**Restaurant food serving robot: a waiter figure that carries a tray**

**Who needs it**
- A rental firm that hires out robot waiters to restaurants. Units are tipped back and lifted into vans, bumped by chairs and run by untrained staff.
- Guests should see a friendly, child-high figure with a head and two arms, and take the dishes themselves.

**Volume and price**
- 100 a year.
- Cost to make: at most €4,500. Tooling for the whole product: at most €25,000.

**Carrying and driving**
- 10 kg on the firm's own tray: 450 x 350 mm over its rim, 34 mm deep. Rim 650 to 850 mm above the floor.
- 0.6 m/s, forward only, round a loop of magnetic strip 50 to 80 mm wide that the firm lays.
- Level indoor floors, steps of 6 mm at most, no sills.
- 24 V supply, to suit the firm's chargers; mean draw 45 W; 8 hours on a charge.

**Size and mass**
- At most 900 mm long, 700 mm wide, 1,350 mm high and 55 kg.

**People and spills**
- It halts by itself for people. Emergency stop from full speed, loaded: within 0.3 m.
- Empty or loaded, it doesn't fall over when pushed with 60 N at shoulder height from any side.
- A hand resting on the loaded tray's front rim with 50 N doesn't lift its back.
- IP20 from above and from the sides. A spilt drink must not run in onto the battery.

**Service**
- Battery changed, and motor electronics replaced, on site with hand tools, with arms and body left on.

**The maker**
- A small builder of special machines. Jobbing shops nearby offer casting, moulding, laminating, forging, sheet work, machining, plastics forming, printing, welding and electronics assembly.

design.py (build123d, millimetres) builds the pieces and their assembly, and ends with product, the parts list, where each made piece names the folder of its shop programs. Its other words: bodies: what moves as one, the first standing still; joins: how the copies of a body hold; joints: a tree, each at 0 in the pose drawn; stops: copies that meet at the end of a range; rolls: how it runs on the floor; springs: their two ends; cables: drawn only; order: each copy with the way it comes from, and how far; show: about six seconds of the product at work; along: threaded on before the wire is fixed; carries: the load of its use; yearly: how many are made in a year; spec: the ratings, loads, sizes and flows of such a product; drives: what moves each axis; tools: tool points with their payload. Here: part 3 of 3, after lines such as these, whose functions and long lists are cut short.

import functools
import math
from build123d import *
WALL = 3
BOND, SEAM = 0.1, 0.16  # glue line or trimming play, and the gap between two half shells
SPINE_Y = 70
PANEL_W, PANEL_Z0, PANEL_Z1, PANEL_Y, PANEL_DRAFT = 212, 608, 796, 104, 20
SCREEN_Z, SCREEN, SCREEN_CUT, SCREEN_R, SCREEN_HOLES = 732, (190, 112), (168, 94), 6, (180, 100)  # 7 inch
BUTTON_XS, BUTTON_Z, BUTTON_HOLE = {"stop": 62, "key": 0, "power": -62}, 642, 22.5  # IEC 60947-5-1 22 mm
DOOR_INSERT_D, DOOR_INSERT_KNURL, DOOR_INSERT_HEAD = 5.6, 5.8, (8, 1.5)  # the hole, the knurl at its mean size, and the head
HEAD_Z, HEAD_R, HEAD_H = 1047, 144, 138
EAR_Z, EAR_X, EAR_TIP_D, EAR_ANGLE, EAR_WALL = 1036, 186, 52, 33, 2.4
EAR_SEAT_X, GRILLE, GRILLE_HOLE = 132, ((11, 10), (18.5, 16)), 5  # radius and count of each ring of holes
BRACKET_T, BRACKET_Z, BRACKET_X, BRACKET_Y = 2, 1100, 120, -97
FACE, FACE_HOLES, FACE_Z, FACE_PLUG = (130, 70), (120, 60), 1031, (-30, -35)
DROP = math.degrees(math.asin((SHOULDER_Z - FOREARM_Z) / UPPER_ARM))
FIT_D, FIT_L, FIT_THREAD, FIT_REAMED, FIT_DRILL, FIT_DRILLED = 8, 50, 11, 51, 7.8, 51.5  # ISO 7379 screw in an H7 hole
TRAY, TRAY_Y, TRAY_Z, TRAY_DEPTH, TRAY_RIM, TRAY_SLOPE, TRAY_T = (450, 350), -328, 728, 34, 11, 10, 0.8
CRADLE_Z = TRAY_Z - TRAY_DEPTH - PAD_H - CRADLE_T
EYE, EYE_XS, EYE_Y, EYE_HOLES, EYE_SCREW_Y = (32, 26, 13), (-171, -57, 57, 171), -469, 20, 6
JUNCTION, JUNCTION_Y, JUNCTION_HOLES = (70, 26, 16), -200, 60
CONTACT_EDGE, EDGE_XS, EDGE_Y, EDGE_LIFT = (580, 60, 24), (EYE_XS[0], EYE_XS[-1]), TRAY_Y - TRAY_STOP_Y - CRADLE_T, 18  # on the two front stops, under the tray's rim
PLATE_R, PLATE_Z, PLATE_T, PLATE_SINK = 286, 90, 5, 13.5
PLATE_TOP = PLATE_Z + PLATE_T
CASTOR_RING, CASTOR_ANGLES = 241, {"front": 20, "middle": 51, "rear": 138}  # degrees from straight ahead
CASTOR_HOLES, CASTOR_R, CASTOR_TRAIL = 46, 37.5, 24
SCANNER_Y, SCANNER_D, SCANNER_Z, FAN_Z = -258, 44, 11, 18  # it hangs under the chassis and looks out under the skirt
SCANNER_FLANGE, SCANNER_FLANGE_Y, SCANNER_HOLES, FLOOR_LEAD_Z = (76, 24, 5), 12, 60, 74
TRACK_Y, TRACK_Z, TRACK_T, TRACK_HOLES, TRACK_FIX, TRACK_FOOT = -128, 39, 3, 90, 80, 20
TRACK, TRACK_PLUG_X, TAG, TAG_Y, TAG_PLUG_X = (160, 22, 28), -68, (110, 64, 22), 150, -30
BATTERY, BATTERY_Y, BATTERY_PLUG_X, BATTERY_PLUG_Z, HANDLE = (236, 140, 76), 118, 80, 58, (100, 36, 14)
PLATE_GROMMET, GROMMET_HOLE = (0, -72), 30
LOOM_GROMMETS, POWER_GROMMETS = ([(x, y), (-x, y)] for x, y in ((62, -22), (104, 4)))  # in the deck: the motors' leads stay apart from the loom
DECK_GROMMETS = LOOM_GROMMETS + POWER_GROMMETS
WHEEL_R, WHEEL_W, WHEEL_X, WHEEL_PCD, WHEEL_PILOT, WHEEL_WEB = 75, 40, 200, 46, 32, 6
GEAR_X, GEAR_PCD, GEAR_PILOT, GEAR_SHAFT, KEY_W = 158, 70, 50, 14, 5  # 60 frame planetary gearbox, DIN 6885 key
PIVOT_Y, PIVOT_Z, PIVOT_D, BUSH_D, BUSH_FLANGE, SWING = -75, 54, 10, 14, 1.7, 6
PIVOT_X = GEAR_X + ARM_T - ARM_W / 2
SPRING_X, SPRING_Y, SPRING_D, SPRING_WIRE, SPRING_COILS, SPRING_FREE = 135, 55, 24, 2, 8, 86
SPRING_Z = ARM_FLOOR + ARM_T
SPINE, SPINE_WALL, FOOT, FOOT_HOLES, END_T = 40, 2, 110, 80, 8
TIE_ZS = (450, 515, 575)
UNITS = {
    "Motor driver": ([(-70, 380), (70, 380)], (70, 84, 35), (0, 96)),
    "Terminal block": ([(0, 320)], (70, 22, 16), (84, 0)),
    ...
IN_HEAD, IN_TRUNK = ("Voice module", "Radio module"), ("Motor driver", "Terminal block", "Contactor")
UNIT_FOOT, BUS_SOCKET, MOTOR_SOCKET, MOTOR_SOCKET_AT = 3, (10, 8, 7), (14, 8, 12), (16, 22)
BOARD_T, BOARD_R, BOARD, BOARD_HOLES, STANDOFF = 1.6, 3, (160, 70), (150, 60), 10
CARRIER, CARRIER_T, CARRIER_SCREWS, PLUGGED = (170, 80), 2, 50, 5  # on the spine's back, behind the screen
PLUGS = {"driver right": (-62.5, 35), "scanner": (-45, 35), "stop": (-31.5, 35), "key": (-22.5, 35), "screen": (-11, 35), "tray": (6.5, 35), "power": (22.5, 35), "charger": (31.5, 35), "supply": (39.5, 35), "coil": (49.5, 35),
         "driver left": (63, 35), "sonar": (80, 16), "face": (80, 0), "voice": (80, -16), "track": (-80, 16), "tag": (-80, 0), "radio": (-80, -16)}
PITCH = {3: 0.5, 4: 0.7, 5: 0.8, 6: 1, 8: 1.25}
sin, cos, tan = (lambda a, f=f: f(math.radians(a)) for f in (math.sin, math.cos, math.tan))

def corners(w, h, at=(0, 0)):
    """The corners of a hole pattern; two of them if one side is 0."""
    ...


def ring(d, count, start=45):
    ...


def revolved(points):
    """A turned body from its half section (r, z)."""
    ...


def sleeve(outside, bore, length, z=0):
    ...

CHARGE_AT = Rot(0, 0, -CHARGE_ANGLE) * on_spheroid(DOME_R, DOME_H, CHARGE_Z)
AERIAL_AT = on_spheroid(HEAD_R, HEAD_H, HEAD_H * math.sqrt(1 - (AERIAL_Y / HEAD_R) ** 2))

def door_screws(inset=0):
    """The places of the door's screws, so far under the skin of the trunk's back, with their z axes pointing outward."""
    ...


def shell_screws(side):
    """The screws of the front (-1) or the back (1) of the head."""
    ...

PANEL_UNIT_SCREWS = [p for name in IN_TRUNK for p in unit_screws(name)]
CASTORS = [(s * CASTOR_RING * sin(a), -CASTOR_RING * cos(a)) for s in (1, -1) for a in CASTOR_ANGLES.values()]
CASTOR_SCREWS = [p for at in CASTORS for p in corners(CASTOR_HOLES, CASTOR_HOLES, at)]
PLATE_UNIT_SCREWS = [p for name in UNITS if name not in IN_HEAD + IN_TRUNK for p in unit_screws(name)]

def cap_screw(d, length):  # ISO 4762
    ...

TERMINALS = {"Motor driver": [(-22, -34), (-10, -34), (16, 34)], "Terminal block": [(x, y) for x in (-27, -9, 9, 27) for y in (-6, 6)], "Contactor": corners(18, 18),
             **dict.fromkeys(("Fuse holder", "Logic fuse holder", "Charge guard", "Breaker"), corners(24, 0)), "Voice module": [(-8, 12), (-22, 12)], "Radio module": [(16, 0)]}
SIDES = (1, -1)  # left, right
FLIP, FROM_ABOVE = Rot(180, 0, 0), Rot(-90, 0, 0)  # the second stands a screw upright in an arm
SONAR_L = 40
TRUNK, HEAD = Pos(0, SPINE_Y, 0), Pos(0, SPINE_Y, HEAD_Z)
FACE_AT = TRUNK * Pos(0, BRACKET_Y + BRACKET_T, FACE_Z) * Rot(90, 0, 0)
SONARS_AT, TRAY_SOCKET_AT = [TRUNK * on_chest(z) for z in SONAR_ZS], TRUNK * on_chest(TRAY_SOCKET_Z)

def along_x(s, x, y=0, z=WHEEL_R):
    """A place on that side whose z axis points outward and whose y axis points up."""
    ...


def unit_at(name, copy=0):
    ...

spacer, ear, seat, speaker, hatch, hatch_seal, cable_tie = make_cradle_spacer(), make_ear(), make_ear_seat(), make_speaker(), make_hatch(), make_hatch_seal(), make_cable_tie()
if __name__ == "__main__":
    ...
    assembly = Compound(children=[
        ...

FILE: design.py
        HEAD * AERIAL_AT * revolved([(0, -14), (6, -14), (6, 0), (9, 0), (8, 1.5), (0, 2)]),  # Radio aerial-1
        HEAD * AERIAL_AT * Pos(0, 0, -WALL - 0.28) * FLIP * sleeve(18, 12, 4),  # Aerial nut-1
        *[along_x(s, EAR_X, SPINE_Y, EAR_Z) * Rot(0, 180, 0) * ear for s in SIDES],  # Ear

        *[along_x(s, EAR_SEAT_X, SPINE_Y, EAR_Z) * cap_screw(4, 16) for s in SIDES],  # Ear screw
    ])

# ---------------------------------------------------------------- product

PAINT, POWDER, ZINC, BLACK = "#bcb4a4 paint", "dark grey paint", "zinc steel", "black plastic"
STEEL, ALLOY, STAINLESS, FREE_CUTTING = "mild steel S235", "aluminium 6061-T6", "stainless steel 304", "free-cutting steel 11SMnPb30"
MADE = {
    ("ABS", PAINT): ["Dome", "Hatch", "Trunk front", "Trunk back", "Service door", "Head front", "Head back"],
    ("PA12", PAINT): ["Neck collar", "Ear", "Shoulder bush", "Shoulder cover", "Elbow cover", "Hand cover"],
    ("PA12", "white plastic"): ["Ear seat"],
    ("ABS", "light grey plastic"): ["Seam strip"],
    ("PETG", "light grey plastic"): ["Dome cleat", "Hatch rail", "Head band"],
    ("acrylic", "#0c0a0a plastic"): ["Visor"],  # smoked; the eyes shine through it
    (ALLOY, "aluminium"): ["Yoke", "Bearing housing", "Shoulder hub", "Rear foot"],
    ("aluminium 5052-H32", "aluminium"): ["Panel frame", "Head bracket", "Board carrier", "Cradle"],
    (STAINLESS, "stainless steel"): ["Arm tube", "Cradle spacer"],
    ("structural steel S355", ZINC): ["Shoulder bar"],
    (STEEL, POWDER): ["Chassis plate", "Deck", "Spine", "Spine foot", "Tube cap", "Neck post", "Neck flange"],
    (STEEL, ZINC): ["Swing arm left", "Swing arm right", "Pivot hanger", "Track sensor bracket", "Battery box", "Battery latch", "Drive panel"],
    (FREE_CUTTING, ZINC): ["Pillar", "Spring guide"],
    ("steel C45", "blackened steel"): ["Pivot pin", "Stub axle"],
    ("spring steel", "spring steel"): ["Suspension spring"],
    ("foam", "black foam"): ["Battery pad"],
    ("FR4", "green plastic"): ["Main board", "Face board"],
}
# Every screw that goes into a tapped metal piece is set with medium thread lock; those of the service door stay dry
STANDARD = {
    "ISO4762 M3x8": ["Board screw", "Face screw"], "ISO4762 M4x8": ["Module screw", "Carrier screw", "Drive panel screw", "Cover screw"], "ISO4762 M4x10": ["Track sensor screw"], "ISO4762 M4x16": ["Ear screw"],
    "ISO4762 M5x8": ["Battery box screw", "Latch screw", "Unit screw, thread lock", "Panel unit screw, thread lock"], "ISO4762 M5x10": ["Hanger screw", "Scanner screw"], "ISO4762 M5x14": ["Dome screw"], "ISO4762 M5x25": ["Gearbox screw"],
    "ISO10642 M6x16": ["Castor screw", "Bracket screw", "Rear foot screw"], "ISO7040 M6": ["Castor nut", "Bracket nut", "Elbow nut"], "ISO4762 M6x14": ["Wheel screw", "Pillar screw", "Deck screw"],
    "ISO4017 M6x65": ["Hand screw"], "ISO4762 M6x75": ["Elbow bolt"], "ISO4762 M8x12": ["Spine screw", "Head bolt"], "ISO4762 M8x75": ["Yoke bolt"], "ISO4026 M8x12": ["Arm set screw"], "ISO4026 M8x16": ["Yoke set screw"],
    "ISO7380 M3x10": ["Sensor screw"], "ISO7380 M4x8": ["Door screw"], "ISO7380 M4x12": ["Edge screw"], "ISO7380 M4x16": ["Screen screw"], "ISO7380 M6x12": ["Guide screw, thread lock"], "TAPPING 2.9x13": ["Speaker screw", "Head screw"], "ISO7040 M8": ["Buffer nut"], "ISO7089 M8": ["Buffer washer"],
    "DIN6799 8": ["Pin clip"], "BEARING 6005": ["Wheel bearing outer ring", "Wheel bearing inner ring"], "STANDOFF M3x10": ["Board standoff", "Face standoff"],
    "CLINCH M4": ["Ear nut", "Screen nut", "Module nut"], "INSERT M5x10": ["Cleat insert"], "MAGNET 20x5": ["Hatch magnet"], "FOOT 20x3": ["Tray pad"],
}


def bought(name, material, finish, grams, *threads, **more):
    return {"bought": name, "material": material, "finish": finish, "grams": grams, **({"threads": list(threads)} if threads else {}), **more}


def thread(d, start, end, male=False, pitch=None):
    return {"male": male, "d": d, "pitch": pitch or PITCH[d], "from": list(start), "to": list(end)}


def taps(d, places, depth):
    return [thread(d, (x, y, 0), (x, y, depth)) for x, y in places]


GEARMOTOR = "brushless DC motor 24 V 60 W 3000 rpm with 30:1 planetary gearhead, 4.8 N m at its shaft, Hall sensors, 500-line encoder, spring brake 0.1 N m 5 W, IP54"
WHEEL, CASTOR = "drive wheel 150 x 40, polyurethane 93 Shore A on aluminium", "swivel castor 75 mm, ball races, 60 kg"
PANEL_THREAD = thread(22, (0, 0, 0), (0, 0, -16), True, 1)
TRACK_TAPS = [thread(4, (x, 0, 0), (x, -8, 0)) for x, _ in corners(TRACK_HOLES, 0)]
EYE_TAPS = taps(3, corners(EYE_HOLES, 0, (0, EYE_SCREW_Y)), -7)
BOUGHT = {
    "Gearmotor": bought(GEARMOTOR, "aluminium", "black paint", 1500, *taps(5, ring(GEAR_PCD, 4), -12)),
    "Gearmotor shaft": bought(GEARMOTOR, "steel", "steel", 65),
    "Parallel key": bought("parallel key DIN 6885 B 5 x 5 x 20", "steel", "steel", 4),
    "Fitted screw": bought("shoulder screw ISO 7379 8 x 50, M6, 12.9", "steel", "blackened steel", 26, thread(6, (0, 0, -FIT_L), (0, 0, -FIT_L - FIT_THREAD), True)),
    "Cable tie": bought("cable tie 4.8 x 250", "PA6", BLACK, 1.5, flexible=True),
    "Wheel core": bought(WHEEL, "aluminium", "aluminium", 390),
    "Tyre": bought(WHEEL, "TPU", "#d98f2b rubber", 240),
    "Castor plate": bought(CASTOR, "steel", ZINC, 140),
    "Castor fork": bought(CASTOR, "steel", ZINC, 150),
    "Castor wheel": bought(CASTOR, "TPU", "grey rubber", 130),
    "Pivot bush": bought("sintered bronze flanged bush 10 x 14", "sintered bronze", "bronze", 6),
    "Bore circlip": bought("circlip DIN 472 47 x 1.75", "spring steel", "blackened steel", 7, flexible=True),
    "Axle circlip": bought("circlip DIN 471 25 x 1.2", "spring steel", "blackened steel", 2, flexible=True),
    "Buffer": bought("rubber buffer ring 16 x 5 for an 8 stem", "rubber", "black rubber", 1),
    "Chassis grommet": bought("rubber grommet for a 30 hole in 5 sheet", "rubber", "black rubber", 4),
    "Deck grommet": bought("rubber grommet for a 30 hole in 4 sheet", "rubber", "black rubber", 4),
    "Hub pin": bought("spring pin ISO 8752 8 x 50", "spring steel", "blackened steel", 12),
    "Hatch seal": bought("self-adhesive EPDM foam tape 3 x 3, soft", "foam", "black foam", 0.4),
    "Waist seal": bought("self-adhesive EPDM foam tape 4 x 3, soft, grey", "foam", "#bcb4a4 foam", 2),
    "Door insert": bought("headed, knurled brass insert M4 x 4.5, set hot from behind", "brass", "brass", 0.8, thread(4, (0, 0, -DOOR_INSERT_HEAD[1]), (0, 0, WALL))),
    "Socket cap": bought("rubber cap for a 22 mm socket", "rubber", "black rubber", 3),
    "Floor scanner": bought("laser obstacle scanner, class 1, fan of 160 degrees that rises 1 degree, 0.03 to 4 m, answers in 0.1 s, two fields, 24 V 2 W, RS-485, break contact 24 V 1 A", "PC", BLACK, 150),
    "Track sensor": bought("magnetic guide sensor, 16 Hall elements, 24 V 1 W, RS-485", "aluminium", "black paint", 230, *TRACK_TAPS),
    "Tag reader": bought("RFID reader for floor tags, 125 kHz, range 80, 24 V 2 W, RS-485", "ABS", BLACK, 170, *TRACK_TAPS),
    "Sonar": bought("ultrasonic distance sensor M16, 0.2 to 2 m, beam 90 x 45 degrees, 24 V 0.5 W, RS-485", "ABS", "#6d675c plastic", 20, thread(16, (0, 0, 0), (0, 0, -SONAR_L), True, 1)),
    "Sonar nut": bought("ring nut M16 x 1", "PA6", BLACK, 1, thread(16, (0, 0, 0), (0, 0, 4), pitch=1)),
    "Battery": bought("LiFePO4 battery pack 24 V 20 Ah with BMS protection, thermistor and handle", "ABS", "blue plastic", 4800),
    "Motor driver": bought("brushless motor driver 24 V 10 A with soft start, current limit, separate supplies for logic and brake, brake output, RS-485 with watchdog", "aluminium", "black paint", 300),
    "Terminal block": bought("terminal block 2 x 4 way 30 A", "PA6", BLACK, 50),
    "Contactor": bought("DC contactor 40 A, coil 24 V 2 W", "PA6", BLACK, 90),
    "Fuse holder": bought("blade fuse holder with 25 A fuse", "PA6", BLACK, 35),
    "Logic fuse holder": bought("blade fuse holder with 3 A fuse", "PA6", BLACK, 35),
    "Charge guard": bought("blocking diode module 40 V 10 A with 7.5 A blade fuse", "aluminium", "black paint", 50),
    "Breaker": bought("DC circuit breaker and main switch 20 A", "PA6", "light grey plastic", 80),
    "Voice module": bought("speech module with 2 x 3 W amplifier, 24 V, RS-485", "ABS", "light grey plastic", 70),
    "Radio module": bought("433 MHz radio modem 24 V 1 W, RS-485", "aluminium", "aluminium", 60),
    "Radio aerial": bought("433 MHz button aerial, M12", "ABS", BLACK, 10, thread(12, (0, 0, 0), (0, 0, -14), True, 1)),
    "Aerial nut": bought("ring nut M12 x 1", "brass", "brass", 4, thread(12, (0, 0, 0), (0, 0, 4), pitch=1)),
    "Touch screen": bought("7 inch touch screen 24 V 5 W, RS-485", "ABS", BLACK, 420),
    "Emergency stop button": bought("emergency stop button 22 mm, latching, break contact 3 A", "PC", "red plastic", 45, PANEL_THREAD),
    "Power button": bought("latching power switch 22 mm 5 A", STAINLESS, "stainless steel", 35, PANEL_THREAD),
    "Brake release key switch": bought("key switch 22 mm, spring return, key comes out only at off, make contact 3 A", "zinc", "chrome", 60, PANEL_THREAD),
    "Tray socket": bought("panel socket 22 mm, 9 pins, keyed, IP54", "zinc", "chrome", 35, PANEL_THREAD),
    "Charge socket": bought("charge socket 22 mm, 3 pins, keyed, 10 A", "zinc", "chrome", 35, PANEL_THREAD),
    "Panel nut": bought("ring nut M22 x 1", "brass", "brass", 7, thread(22, (0, 0, 0), (0, 0, 4), pitch=1)),
    "Speaker": bought("speaker 52 mm 8 ohm 3 W", "steel", "black paint", 70),
    "Obstacle sensor": bought("infrared distance sensor 5 V, 0.1 to 0.8 m", "ABS", BLACK, 12, *EYE_TAPS),
    "Tray sensor": bought("reflective infrared sensor 5 V", "ABS", BLACK, 12, *EYE_TAPS),
    "Contact edge": bought("contact edge 580 x 24, 48 of soft rubber on an aluminium rail of 12, break contacts in series 24 V 1 A", "aluminium", "black rubber", 440, *[thread(4, (x, 0, 0), (x, -8, 0)) for x in EDGE_XS]),
    "Sensor junction box": bought("sensor junction box, 7 keyed sockets", "ABS", BLACK, 35, *taps(3, corners(JUNCTION_HOLES, 0), -7)),
    "Dish": bought("glass dish 200", "glass", "clear", 280, prop=True),
    "Tray": bought("deep-drawn catering tray 450 x 350", STAINLESS, "stainless steel", 950),
}


def n(name, count, first=1):
    return [f"{name}-{k}" for k in range(first, first + count)]


def of_side(name, k, count=1):
    """The copies of a piece on the left (0) or the right (1), or in front and behind."""
    return n(name, count, k * count + 1)


def put(copies, way=(0, 0, 1), travel=40):
    return {"put": [copies] if isinstance(copies, str) else copies, "from": list(way), "travel": travel}


def group(name, *steps):
    return {"group": name, "steps": list(steps)}


ABOVE, BELOW, AHEAD, BEHIND = (0, 0, 1), (0, 0, -1), (0, -1, 0), (0, 1, 0)
ARM_OUT, ARM_UP = (0, -cos(DROP), -sin(DROP)), (0, -sin(DROP), cos(DROP))
HANDS, DOOR_WAYS = ("left", "right"), [at.z_axis.direction for at in door_screws()]


def drive_steps(k):
    out, back, one = (SIDES[k], 0, 0), (-SIDES[k], 0, 0), lambda name: of_side(name, k)
    outer, inner, bushes = (of_side(name, k, 2) for name in ("Wheel bearing outer ring", "Wheel bearing inner ring", "Pivot bush"))
    return group(f"{HANDS[k]} drive",
                 {"put": [f"Swing arm {HANDS[k]}-1"]}, put(bushes[0], back, 15), put(bushes[1], out, 15),
                 group(f"{HANDS[k]} motor", {"put": one("Gearmotor") + one("Gearmotor shaft")}, put(one("Parallel key"), (0, SIDES[k], 0), 10)), put(f"@{HANDS[k]} motor", back, 50),
                 group(f"{HANDS[k]} hub", {"put": one("Bearing housing")}, put([outer[1], inner[1]], back), put([outer[0], inner[0]], back), put(one("Bore circlip"), back, 15),
                       put(one("Stub axle"), out), put(one("Axle circlip"), back, 15)), put(f"@{HANDS[k]} hub", out),
                 put(of_side("Gearbox screw", k, 4), out, 70), put(one("Wheel core") + one("Tyre"), out), put(of_side("Wheel screw", k, 4), out),
                 put(one("Spring guide")), put(one("Guide screw, thread lock"), BELOW), put(of_side("Buffer", k, 2)[0], ABOVE, 70), put(one("Suspension spring"), ABOVE, 100))


def arm_steps(k):
    out, one = (SIDES[k], 0, 0), lambda name: of_side(name, k)
    return [put(one("Shoulder hub"), out, 60), put(one("Hub pin"), ARM_UP, 70), put(one("Shoulder cover"), out, 80),
            group(f"{HANDS[k]} arm", {"put": one("Arm tube")}, {"put": one("Elbow cover"), "along": one("Arm tube")[0]}, put(one("Hand cover"), AHEAD, 70)),
            put(f"@{HANDS[k]} arm", ARM_OUT, 110), put(one("Cover screw"), ARM_UP, 50), put(one("Arm set screw"), ARM_UP, 50)]


ORDER = [
    {"put": ["Chassis plate-1"]}, put("Chassis grommet-1"), put(n("Pivot hanger", 2), BELOW), put(n("Hanger screw", 8), BELOW),
    put(n("Pillar", 8)), put(n("Pillar screw", 8), BELOW),
    *[put([f"Castor {part}-{k}" for part in ("plate", "fork", "wheel")], BELOW) for k in range(1, len(CASTORS) + 1)], put(n("Castor screw", len(CASTOR_SCREWS))), put(n("Castor nut", len(CASTOR_SCREWS)), BELOW, 100),
    put(n("Rear foot", 2), BELOW), put(n("Rear foot screw", 2)),
    *[step for k in (0, 1) for step in (drive_steps(k), put(f"@{HANDS[k]} drive", BELOW, 100), put(of_side("Pivot pin", k), (-SIDES[k], 0, 0), 90), put(of_side("Pin clip", k), BELOW, 20),
                                        put(of_side("Buffer", k, 2)[1]), put(of_side("Buffer washer", k)), put(of_side("Buffer nut", k)))],
    *[step for k, sensor in enumerate(("Track sensor", "Tag reader")) for step in (
        group(sensor.lower(), {"put": of_side("Track sensor bracket", k)}, put(f"{sensor}-1", AHEAD), put(of_side("Track sensor screw", k, 2), BEHIND)),
        put(f"@{sensor.lower()}", BELOW), put(of_side("Bracket screw", k, 2)), put(of_side("Bracket nut", k, 2), BELOW, 100))],
    put("Floor scanner-1", BELOW), put(n("Scanner screw", 2), BELOW, 90),
    group("battery box", {"put": ["Battery box-1"]}, put("Battery pad-1", BEHIND, 160)), put("@battery box", ABOVE, 100), put(n("Battery box screw", 4)),
    put("Battery-1", BEHIND, 170), put("Battery latch-1", BEHIND, 100), put(n("Latch screw", 2)),
    put(["Fuse holder-1", "Logic fuse holder-1", "Charge guard-1", "Breaker-1"]), put(n("Unit screw, thread lock", len(PLATE_UNIT_SCREWS))),
    group("upper deck", {"put": ["Deck-1"]}, put(n("Deck grommet", len(DECK_GROMMETS))),
          group("spine", {"put": ["Spine foot-1"]}, put("Spine-1"), put("Tube cap-1")), put("@spine"), put(n("Spine screw", 4), BELOW)),
    put("@upper deck"), put(n("Deck screw", 8)), {"put": n("Cable tie", len(TIE_ZS)), "in_place": "tied"}, put("Drive panel-1", BEHIND), put(n("Drive panel screw", 2), BEHIND),
    group("board carrier", {"put": ["Board carrier-1"]}, put(n("Board standoff", 4), AHEAD)), put("@board carrier", BEHIND), put(n("Carrier screw", 2), BEHIND), put("Yoke-1"),
    group("neck post", {"put": ["Neck flange-1"]}, put("Neck post-1"), put("Tube cap-2")), put("@neck post"), put(n("Yoke bolt", 2), ABOVE, 85),
    group("dome", {"put": ["Dome-1"]}, group("cleats", {"put": n("Dome cleat", 6)}, put(n("Cleat insert", 6), BELOW)), put("@cleats", BELOW, 120),
          put("Charge socket-1", CHARGE_AT.z_axis.direction), put("Panel nut-4", -CHARGE_AT.z_axis.direction, 34), put("Socket cap-1", CHARGE_AT.z_axis.direction), put("Waist seal-1")),
    put("@dome", ABOVE, 1100), put(n("Dome screw", 6), BELOW),
    group("chest", {"put": ["Trunk front-1"]}, put(n("Sonar", 2) + ["Tray socket-1"], TRAY_SOCKET_AT.z_axis.direction, 50), put(n("Sonar nut", 2) + ["Panel nut-5"], -TRAY_SOCKET_AT.z_axis.direction, 50)),
    group("trunk", {"put": ["Trunk back-1"]}, *[put(f"Door insert-{k}", -way, 20) for k, way in enumerate(DOOR_WAYS, 1)],
          put(["Emergency stop button-1", "Brake release key switch-1", "Power button-1"], BEHIND),
          group("panel frame", {"put": ["Panel frame-1"]}, put(n("Screen nut", 4), AHEAD)), put("@panel frame", AHEAD), put(n("Panel nut", 3), AHEAD),
          put(n("Seam strip", 2), AHEAD), put("@chest", AHEAD), *[put(of_side("Shoulder bush", k), (SIDES[k], 0, 0)) for k in (0, 1)]),
    put("@trunk", ABOVE, 900), put("Shoulder bar-1", (1, 0, 0), 520), put("Fitted screw-1", ABOVE, 120), put("Yoke set screw-1", ABOVE, 120),
    put("Main board-1", BEHIND, 130), put(n("Board screw", 4), BEHIND, 130), put("Touch screen-1", BEHIND), put(n("Screen screw", 4), BEHIND),
    put(n("Motor driver", 2) + ["Terminal block-1", "Contactor-1"], BEHIND, 130), put(n("Panel unit screw, thread lock", len(PANEL_UNIT_SCREWS)), BEHIND, 130),
    put("Service door-1", BEHIND, 70), *[put(f"Door screw-{k}", way) for k, way in enumerate(DOOR_WAYS, 1)],
    *arm_steps(0), *arm_steps(1), put(n("Elbow bolt", 2), ABOVE, 100), put(n("Cradle spacer", 4), BELOW, 60),
    group("cradle", {"put": ["Cradle-1"]}, put(n("Obstacle sensor", 4) + ["Tray sensor-1", "Sensor junction box-1"], BELOW), put(n("Sensor screw", 12)), put(n("Tray pad", 4)),
          put("Contact edge-1", AHEAD), put(n("Edge screw", 2), BEHIND)),
    put("@cradle", BELOW, 60), put(n("Hand screw", 2), BELOW, 80), put(n("Elbow nut", 2), BELOW), put("Neck collar-1", ABOVE, 230),
    group("head bracket", {"put": ["Head bracket-1"]}, put(n("Face standoff", 4), BEHIND, 20), put(n("Module nut", 4), BELOW, 20),
          *[step for k in (0, 1) for step in (put(of_side("Ear nut", k), (-SIDES[k], 0, 0)), put(of_side("Ear seat", k), (SIDES[k], 0, 0)),
                                              put(of_side("Speaker", k), (-SIDES[k], 0, 0)), put(of_side("Speaker screw", k, 4), (-SIDES[k], 0, 0)))],
          put("Face board-1", AHEAD), put(n("Face screw", 4), AHEAD), put(["Voice module-1", "Radio module-1"]), put(n("Module screw", 4))),
    put("@head bracket", ABOVE, 120), put(n("Head bolt", 2)),
    group("face", {"put": ["Head front-1"]}, put("Visor-1", BEHIND, 150), put("Head band-1", BEHIND)), put("@face", AHEAD, 130),
    group("back of the head", {"put": ["Head back-1"]}, put("Radio aerial-1", AERIAL_AT.z_axis.direction), put("Aerial nut-1", -AERIAL_AT.z_axis.direction)), put("@back of the head", BEHIND, 70),
    *[put(f"Head screw-{k}", at.z_axis.direction) for k, at in enumerate(shell_screws(-1) + shell_screws(1), 1)],
    *[step for k in (0, 1) for step in (put(of_side("Ear", k), (SIDES[k], 0, 0)), put(of_side("Ear screw", k), (SIDES[k], 0, 0), 80))],
    *[step for k, way in enumerate((AHEAD, BEHIND)) for step in (
        group(f"hatch {k + 1}", {"put": of_side("Hatch rail", k)}, put(of_side("Hatch magnet", k, 2), BELOW), put(of_side("Hatch", k), way), put(of_side("Hatch seal", k))), put(f"@hatch {k + 1}", way, 80))],
    put("Tray-1", ABOVE, 60), put(n("Dish", 2), ABOVE, 60),
]

BODIES, JOINTS, STOPS, SPRINGS, DRIVES, JOINS = {"frame": ["Chassis plate-1"]}, [], [], [], [], []
CORNERS = [f"{row} {side}" for side in HANDS for row in CASTOR_ANGLES]
for k, (s, side) in enumerate(zip(SIDES, HANDS)):
    arm = f"Swing arm {side}-1"
    BODIES[f"{side} swing arm"] = [arm] + [c for name, count in (("Pivot bush", 2), ("Gearmotor", 1), ("Bearing housing", 1), ("Wheel bearing outer ring", 2), ("Bore circlip", 1), ("Gearbox screw", 4), ("Spring guide", 1),
                                                                  ("Guide screw, thread lock", 1), ("Buffer", 2), ("Buffer washer", 1), ("Buffer nut", 1)) for c in of_side(name, k, count)]
    BODIES[f"{side} wheel"] = [c for name, count in (("Stub axle", 1), ("Gearmotor shaft", 1), ("Parallel key", 1), ("Wheel bearing inner ring", 2), ("Axle circlip", 1), ("Wheel core", 1), ("Tyre", 1), ("Wheel screw", 4))
                               for c in of_side(name, k, count)]
    JOINTS += [{"name": f"{side} suspension", "type": "hinge", "on": "frame", "moves": f"{side} swing arm", "at": [s * PIVOT_X, PIVOT_Y, PIVOT_Z], "axis": [1, 0, 0], "range": [-SWING, SWING]},
               {"name": f"{side} wheel", "type": "hinge", "on": f"{side} swing arm", "moves": f"{side} wheel", "at": [s * WHEEL_X, 0, WHEEL_R], "axis": [1, 0, 0]}]
    STOPS += [{"joint": f"{side} suspension", "at": at, "between": [buffer_copy, "Chassis plate-1"]} for at, buffer_copy in zip((SWING, -SWING), of_side("Buffer", k, 2))]
    SPRINGS += [{"copy": f"Suspension spring-{k + 1}", "from": [f"{side} swing arm", [s * SPRING_X, SPRING_Y, SPRING_Z]], "to": ["frame", [s * SPRING_X, SPRING_Y, PLATE_Z]]}]
    DRIVES += [{"joint": f"{side} wheel", "by": of_side("Gearmotor", k) + of_side("Gearmotor shaft", k), "rated": 4.8, "peak": 10, "speed": 600, "brake": True}]  # 0.19 N m x 30 x 0.85
    JOINS += [[c, arm, "press"] for c in of_side("Pivot bush", k, 2)] + [[c, f"Spring guide-{k + 1}", "press"] for c in of_side("Buffer", k, 2)]
    JOINS += [[c, f"Stub axle-{k + 1}", "press"] for c in of_side("Wheel bearing inner ring", k, 2)]  # the outer rings slide in H7, between lip and circlip
    JOINS += [[f"Hub pin-{k + 1}", c, "press"] for c in (f"Shoulder hub-{k + 1}", "Shoulder bar-1")] + [[f"Shoulder bush-{k + 1}", half, "glue"] for half in ("Trunk front-1", "Trunk back-1")]
    JOINS += [[f"{cover}-{k + 1}", f"Arm tube-{k + 1}", "glue"] for cover in ("Elbow cover", "Hand cover")] + [[f"Hatch seal-{k + 1}", f"Hatch-{k + 1}", "glue"]]  # the covers are bedded in sealant, and pull off
    JOINS += [[c, f"Hatch rail-{k + 1}", "glue"] for c in of_side("Hatch magnet", k, 2) + of_side("Hatch", k)] + [[c, "Chassis plate-1", "magnet"] for c in of_side("Hatch magnet", k, 2)]
    JOINS += [[f"Seam strip-{k + 1}", half, "glue"] for half in ("Trunk front-1", "Trunk back-1")]
for k, (corner, (x, y)) in enumerate(zip(CORNERS, CASTORS)):
    fork, wheel = f"{corner} castor fork", f"{corner} castor wheel"
    BODIES[fork], BODIES[wheel] = of_side("Castor fork", k), of_side("Castor wheel", k)
    JOINTS += [{"name": f"{corner} castor swivel", "type": "hinge", "on": "frame", "moves": fork, "at": [x, y, PLATE_Z - 9], "axis": [0, 0, 1]},
               {"name": wheel, "type": "hinge", "on": fork, "moves": wheel, "at": [x, y + CASTOR_TRAIL, CASTOR_R], "axis": [1, 0, 0]}]
JOINS += [
    *[["Spine-1", c, "weld"] for c in ("Spine foot-1", "Tube cap-1")], *[["Neck post-1", c, "weld"] for c in ("Neck flange-1", "Tube cap-2")],  # MAG fillets all round
    *[[c, "Dome-1", "glue"] for c in n("Dome cleat", 6)], *[[a, b, "press"] for a, b in zip(n("Cleat insert", 6), n("Dome cleat", 6))],  # the inserts are knurled and set hot
    ["Trunk front-1", "Trunk back-1", "glue"], *[[c, "Panel frame-1", "press"] for c in n("Screen nut", 4)], *[[c, "Spine-1", "tie"] for c in n("Cable tie", len(TIE_ZS))],
    ["Visor-1", "Head front-1", "glue"], ["Head band-1", "Head front-1", "glue"], ["Battery pad-1", "Battery box-1", "glue"],
    *[[c, "Board carrier-1", "press"] for c in n("Board standoff", 4)], *[[c, "Head bracket-1", "press"] for c in n("Face standoff", 4) + n("Ear nut", 2) + n("Module nut", 4)],
    ["Waist seal-1", "Dome-1", "glue"], *[[c, "Trunk back-1", "press"] for c in n("Door insert", 4)], ["Socket cap-1", "Charge socket-1", "press"],
    *[[c, "Cradle-1", "glue"] for c in n("Tray pad", 4)], *[["Tray-1", c, "rests"] for c in n("Tray pad", 4)],
    *[[c, "Tray-1", "rests"] for c in n("Dish", 2)], ["Battery-1", "Chassis plate-1", "rests"], *[["Neck collar-1", half, "rests"] for half in ("Trunk front-1", "Trunk back-1")],
]


def lead(d, colour, *way, last="frame"):
    """A cable in straight runs with round corners; its last run may lie on another body."""
    points = [Vector(p) for p in way]
    runs = [(b - a).normalized() for a, b in zip(points, points[1:])]
    marks = [(points[0], runs[0])]
    for p, a, b in zip(points[1:], runs, runs[1:]):
        reach = 3.6 * d * tan(a.get_angle(b) / 2)
        marks += [(p - a * reach, a), (p + b * reach, b)]
    marks.append((points[-1], runs[-1]))
    return {"d": d, "finish": f"{colour} plastic", "through": [[last if k >= len(marks) - 2 else "frame", [round(v, 2) for v in p], [round(v, 4) for v in run]] for k, (p, run) in enumerate(marks)]}


def terminal(name, k, copy=0):
    return tuple((unit_at(name, copy) * Pos(*TERMINALS[name][k], UNITS[name][1][2] + 4)).position)


def over(point, z):
    return point[0], point[1], z


def arch(a, b, z):
    return a, over(a, z), over(b, z), b


def back(point, y):
    return point[0], y, point[2]


def loop(a, b, y):
    """From one terminal on the drive panel to another."""
    return a, back(a, y), back(b, y), b


def behind(place, *depths, aside=0):
    """Points on the axis of a panel part, inside its wall."""
    return [tuple((place * Pos(aside, 0, -depth)).position) for depth in depths]


def plug(name, out=-PLUGGED, aside=0):
    """A point that far out from a socket of the main board."""
    x, y = PLUGS[name]
    x, y = (x + aside, y + out) if y == BOARD[1] / 2 else (x + math.copysign(1, x) * out, y + aside)
    return x, PLUG_Y, SCREEN_Z - y


def into(name, out=20, aside=0):
    """From below into a socket of the main board."""
    point = plug(name, out, aside)
    return *[over(point, SCREEN_Z - 67)] * (PLUGS[name][1] != BOARD[1] / 2), point, plug(name, aside=aside)


def up_the_spine(name, z, lane, out=30, aside=0):
    """From height z up its lane on the spine to the main board."""
    beside = (math.copysign(LOOM_X, PLUGS[name][0]), SPINE_Y + lane)
    return (*beside, z), (*beside, 590), *into(name, out, aside)


def to_board(name, z, dx, dy, lane, out=30, aside=0):
    """From height z under the deck, through the grommet on its socket's side, to the main board."""
    x, y = LOOM_GROMMETS[PLUGS[name][0] < 0]
    return (x + dx, y + dy, z), (x + dx, y + dy, 235), *up_the_spine(name, 350, lane, out, aside)


def from_floor(name, dx, dy, lane, out=30):
    """From under the chassis through its grommet to the main board."""
    x, y = PLATE_GROMMET
    return (x + dx, y + dy, FLOOR_LEAD_Z), (x + dx, y + dy, 165), *to_board(name, 165, dx, dy, lane, out)


def through_deck(k, z, dx, dy):
    """From height z under the deck through the power grommet on that side."""
    x, y = POWER_GROMMETS[k]
    return (x + dx, y + dy, z), (x + dx, y + dy, 240)


def motor_lead(k):
    """From a driver's socket down to its motor; the bend under the deck takes up the swing arm's travel."""
    socket = tuple((unit_at("Motor driver", k) * Pos(MOTOR_SOCKET_AT[0], -(UNITS["Motor driver"][1][1] + MOTOR_SOCKET[1]) / 2, MOTOR_SOCKET_AT[1])).position)
    motor = (SIDES[k] * (GEAR_X - 122), 0, WHEEL_R + 34)
    return lead(7, "orange", socket, over(socket, 280), *through_deck(k, 158, 5 * SIDES[k], 0)[::-1], over(motor, 158), motor, last=f"{HANDS[k]} swing arm")


def up_the_neck(name, out, x, y):
    """From a socket of the main board, behind the shoulder bar and through the collar."""
    point = plug(name, out)
    return plug(name), point, over(point, 810), (math.copysign(58, x), PLUG_Y, 850), (x, y, 872), (x, y, 945)


def to_module(name):
    """Into the socket in a module's back."""
    ((x, y),), (_, depth, high), _ = UNITS[name]
    return (x, y + 62, HEAD_Z), (x, y + 62, BRACKET_Z + high / 2), (x, y + (depth + BUS_SOCKET[1]) / 2, BRACKET_Z + high / 2)


LOOM_X, LOOM_JOIN_Z, PLUG_Y = SPINE / 2 + 2.5, 500, SPINE_Y + SPINE / 2 + STANDOFF + BOARD_T + 3
PACK_SIDE, PACK_Y, PACK_Z = -BATTERY[0] / 2 - 9, BATTERY_Y + BATTERY[1] / 2 + 8, PLATE_TOP + BATTERY_PLUG_Z
BLOCK, RELAY, FUSE, LOGIC, GUARD, BREAKER = ([terminal(name, k) for k in range(len(TERMINALS[name]))] for name in ("Terminal block", "Contactor", "Fuse holder", "Logic fuse holder", "Charge guard", "Breaker"))
DRIVER = [[terminal("Motor driver", k, copy) for k in range(3)] for copy in (0, 1)]
PLUS, MINUS, CHARGE_PLUS, CHARGE_MINUS = ((s * (BATTERY_PLUG_X + pole), PACK_Y, PACK_Z) for s in (-1, 1) for pole in (-6, 6))
TRACK_LEAD, TAG_LEAD = ((x, y - size[1] / 2, TRACK_Z + size[2] / 2 + 6) for x, y, size in ((TRACK_PLUG_X, TRACK_Y, TRACK), (TAG_PLUG_X, TAG_Y, TAG)))
BACK_Y, SENSOR_Z, JUNCTION_FRONT = SPINE_Y + PANEL_Y + BOND - 32, CRADLE_Z - 4, JUNCTION_Y - JUNCTION[1] / 2
AERIAL_LEAD, FACE_LEAD = behind(HEAD * AERIAL_AT, 45, 14), tuple((FACE_AT * Pos(FACE_PLUG[0], FACE_PLUG[1] + PLUGGED, STANDOFF + BOARD_T + 3)).position)

# Rails
#   Battery, 24 V (22 to 29 V), 20 Ah: 4 mm2 cores through the 25 A fuse beside the pack and the 20 A breaker up to the contactor on the drive panel.
#   Drive rail, 24 V, 14 A at the peak: contactor, terminal block, 2.5 mm2 cores to the two drivers, which charge their capacitors softly.
#     Each driver feeds its motor (7 A at the peak), spring brake, Hall sensors and encoder by one hybrid cable, and takes its orders by RS-485.
#   Logic rail, 24 V, 1.4 A at most: from the breaker through the 3 A fuse at the tap to the main board (resettable fuse 2.6 A 33 V, power button).
#     It feeds the drivers' logic and encoders, the floor scanner, the track sensor, the tag reader (tables and branches), both sonars, the screen,
#     the voice module with its two speakers, and the radio; all talk on RS-485.
#   Stop loop, 24 V, 0.5 A: from the logic rail through the break contacts of the stop button, the floor scanner and the contact edge. Its end is the only supply of
#     the contactor's coil, of both brakes (a core of its own to each driver) and of the key switch.
#   5 V, 0.4 A, from the main board's converter: controller, face board, four obstacle sensors and the tray sensor.
#   Charge, 29.2 V, 5 A: from the capped socket through the guard's diode and 7.5 A fuse to the pack's charge port, so the socket's pins are dead;
#     the minus comes back from that port to the socket by a 4 mm2 core of its own. The socket's third pin tells the main board.
#     The pack's charge and load ports share one minus, behind its protection.
#   Ordinary stop, for a table, an obstacle or loss of track: the contactor stays in, the drivers ramp down at 0.5 m/s2 (0.36 m from 0.6 m/s),
#     and the brakes close at standstill.
#   Floor scanner: its fan lies 18 to 35 above the floor, where it sees a shoe, and watches a lane 700 wide. At full speed the far field, to 0.9 m
#     ahead of the skirt, starts an ordinary stop; the near field, to 0.5 m (0.26 ahead of the contact edge), opens the stop loop. Both shrink with the speed,
#     the near one to 0.05 m at a standstill.
#   Emergency stop: with the loop open the contactor drops and both brakes close, whatever the controller and the key do: 3 N m a wheel, 1.4 m/s2,
#     0.22 m from 0.6 m/s with the 0.15 s that scanner and brakes take; the wheels grip on a damp floor too. It starts again only from
#     the screen. The board's switch in the coil's lead opens on a fault, a plugged charger or the key. The drivers report the rail's voltage,
#     so a welded contactor shows at each start.
#   Thrust: the drivers limit it to 80 N. Held up under 0.15 m/s with both fields clear, as at a floor strip, they give 220 N (8.3 N m and 5.8 A a wheel)
#     for 2 s, and then stop on a stall. With 10 kg on the tray a step of 6 takes 110 N, and a narrow strip as high 130 N.
#   Pushing: the key only asks; the controller drops the contactor and has the brakes opened at a standstill, for as long as the key is held
#     against its spring. With a flat pack or an open loop they slip at a push of about 90 N.
CABLES = [
    lead(4, "red", PLUS, (PLUS[0], PACK_Y + 22, PACK_Z), (PACK_SIDE, PACK_Y + 22, PACK_Z), over(FUSE[0], 145), FUSE[0]),
    lead(4, "red", FUSE[1], over(FUSE[1], PACK_Z), (PACK_SIDE - 6, 92, PACK_Z), (PACK_SIDE - 6, -85, PACK_Z), over(BREAKER[0], 160), BREAKER[0]),
    lead(4, "red", BREAKER[1], over(BREAKER[1], 166), (-112, -75, 166), *through_deck(1, 166, 4, -7), (-45, 140, 265), (RELAY[2][0], 153, 340), back(RELAY[2], 153), RELAY[2]),
    lead(4, "red", *arch(BREAKER[1], LOGIC[0], 157)),
    lead(4, "red", *loop(RELAY[0], BLOCK[3], 153)),
    lead(4, "black", MINUS, (MINUS[0], PACK_Y + 16, PACK_Z), (PACK_SIDE, PACK_Y + 16, PACK_Z), (PACK_SIDE, 35, PACK_Z), *through_deck(1, PACK_Z, 4, 7),
         (-65, 120, 248), (BLOCK[4][0], 130, 275), back(BLOCK[4], 130), BLOCK[4]),
    *[lead(3.4, colour, *loop(BLOCK[way], DRIVER[k][pole], y)) for colour, way, k, pole, y in (("red", 1, 0, 0, 151), ("black", 0, 0, 1, 146), ("red", 7, 1, 0, 146), ("black", 6, 1, 1, 151))],
    *[motor_lead(k) for k in (0, 1)],
    *[lead(4, "grey", DRIVER[k][2], back(DRIVER[k][2], 148), over(back(DRIVER[k][2], 148), 450), *up_the_spine(f"driver {side}", LOOM_JOIN_Z, 8)) for k, side in enumerate(HANDS)],
    lead(2, "red", LOGIC[1], over(LOGIC[1], 134), (28, -165, 150), (30, -105, 174), *to_board("supply", 174, -5, -6, -5, aside=2)),
    lead(2, "black", BLOCK[2], back(BLOCK[2], 140), (32, 140, 345), (32, 140, 440), *up_the_spine("supply", LOOM_JOIN_Z - 10, -2.5, aside=-2)),
    *[lead(1.5, "blue", RELAY[1 + 2 * k], back(RELAY[1 + 2 * k], 147), (30, 147, 445 + 5 * k), *up_the_spine("coil", LOOM_JOIN_Z - 5, 0.5 + 2.5 * k, aside=6 * k - 3)) for k in (0, 1)],
    lead(4, "grey", TRACK_LEAD, over(TRACK_LEAD, FLOOR_LEAD_Z), (TRACK_PLUG_X, -95, FLOOR_LEAD_Z), *from_floor("track", -6, -2, -3, 15)),
    lead(4, "grey", TAG_LEAD, over(TAG_LEAD, FLOOR_LEAD_Z), (0, 50, FLOOR_LEAD_Z), *from_floor("tag", 0, 6, 2, 22)),
    lead(4, "yellow", (0, SCANNER_Y + SCANNER_D / 2 + 6, FLOOR_LEAD_Z), (0, -205, FLOOR_LEAD_Z), (64, -150, FLOOR_LEAD_Z), (64, -95, FLOOR_LEAD_Z), *from_floor("scanner", 4, -5, -8)),
    lead(4, "red", *behind(CHARGE_AT, 32, 58, aside=-2), over(GUARD[1], 160), GUARD[1]),
    lead(4, "red", GUARD[0], over(GUARD[0], PACK_Z), (172, 150, PACK_Z), (125, PACK_Y + 22, PACK_Z), back(CHARGE_PLUS, PACK_Y + 22), CHARGE_PLUS),
    lead(4, "black", *behind(CHARGE_AT, 32, 60, aside=-6.5), (122, PACK_Y + 16, PACK_Z), back(CHARGE_MINUS, PACK_Y + 16), CHARGE_MINUS),
    lead(2.5, "grey", *behind(CHARGE_AT, 32, 46, aside=4), (168, 110, 135), (172, 25, 172), *to_board("charger", 172, 5, -4, -8.5)),
    lead(4, "grey", plug("screen"), plug("screen", 110), (14, 122, 587), (8, 122, SCREEN_Z - 37), (0, BACK_Y + 2, SCREEN_Z - 37)),  # slack to draw the screen out
    *[lead(3, "yellow" if name == "stop" else "grey", plug(name), plug(name, 22), (-x, PLUG_Y + 10, BUTTON_Z), (-x, BACK_Y, BUTTON_Z)) for name, x in BUTTON_XS.items()],
    *[lead(3, "black", *behind(at, SONAR_L, SONAR_L + 25), (70, 40 + 5 * k, 600), *into("sonar", 15, 5 * k - 2.5)) for k, at in enumerate(SONARS_AT)],
    lead(3.6, "black", *behind(TRAY_SOCKET_AT, 32, 55), (34, 45, 672), (34, 98, 672), *into("tray", 25)),
    lead(3, "grey", *up_the_neck("face", 25, 31, 64), over(FACE_LEAD, FACE_LEAD[2] - 19), FACE_LEAD),
    *[lead(3.5, "grey", *up_the_neck(name, 18, s * 26, 86), *to_module(module)) for name, module, s in zip(("voice", "radio"), IN_HEAD, SIDES)],
    *[lead(3, "white", *arch(terminal("Voice module", k), (terminal("Voice module", k)[0], SPINE_Y + 54, EAR_Z), 1140), (s * 66, SPINE_Y + 30, EAR_Z), (s * 66, SPINE_Y, EAR_Z), (s * (BRACKET_X - BRACKET_T - 26), SPINE_Y, EAR_Z))
      for k, s in enumerate(SIDES)],
    lead(3, "black", terminal("Radio module", 0), over(terminal("Radio module", 0), AERIAL_LEAD[0][2]), *AERIAL_LEAD),
    lead(4, "black", (0, JUNCTION_FRONT + JUNCTION[1], SENSOR_Z), (0, JUNCTION_Y + 60, SENSOR_Z), *behind(TRAY_SOCKET_AT, -30, 6)),  # plugged at both ends

    lead(2.5, "black", (0, JUNCTION_FRONT, SENSOR_Z), (0, TRAY_Y + EYE[1] / 2, SENSOR_Z)),
    lead(2.5, "yellow", (26, JUNCTION_FRONT, SENSOR_Z - 4), (26, EDGE_Y - 6, SENSOR_Z - 4), (26, EDGE_Y - 6, CRADLE_Z + EDGE_LIFT - CONTACT_EDGE[2] / 2)),  # under the sensors' leads to the contact edge
    *[lead(2.5, "black", (lane, JUNCTION_FRONT, SENSOR_Z), (lane, y, SENSOR_Z), (x, y, SENSOR_Z), (x, EYE_Y + EYE[1] / 2, SENSOR_Z)) for x, lane, y in zip(EYE_XS, (-22, -19, 19, 22), (-434, -440, -440, -434))],
]

product = {
    "name": "Tray-carrying restaurant waiter robot, track guided",
    "yearly": 100,
    "pieces": {
        **{name: {"folder": name.lower().replace(" ", "_"), "material": material, "finish": finish} for (material, finish), names in MADE.items() for name in names},
        **{name: {"bought": size} for size, names in STANDARD.items() for name in names},
        **BOUGHT,
    },
    "bodies": BODIES,
    "joins": JOINS,
    "joints": JOINTS,
    "stops": STOPS,
    "springs": SPRINGS,
    "drives": DRIVES,
    "rolls": {"along": [0, -1, 0], "wheels": [["left wheel", "Tyre-1"], ["right wheel", "Tyre-2"], *[[f"{corner} castor wheel", f"Castor wheel-{k}"] for k, corner in enumerate(CORNERS, 1)]]},
    "tools": [{"on": "Tray-1", "at": [0, TRAY_Y, TRAY_Z - TRAY_DEPTH + 1], "payload_kg": 10}],
    "carries": [{"on": ["Tray-1"], "newtons": 100}],
    "cables": CABLES,
    "order": ORDER,
    "show": [
        {"move": {"roll": 350, "left suspension": 3, "right suspension": 3}, "seconds": 1.2},
        {"move": {"roll": 700, "left suspension": 0, "right suspension": 0}, "seconds": 1.2},
        {"light": True, "seconds": 1.2},
        {"move": {"roll": 1400}, "seconds": 2.4},
    ],
    # IP20 holds from above and from the sides; under its skirt the base is open to the floor
    "spec": {"size": [622, 866, 1186], "grams": 45000, "volts": 24, "watts": 45, "ip": 20, "run_hours": 8},
}
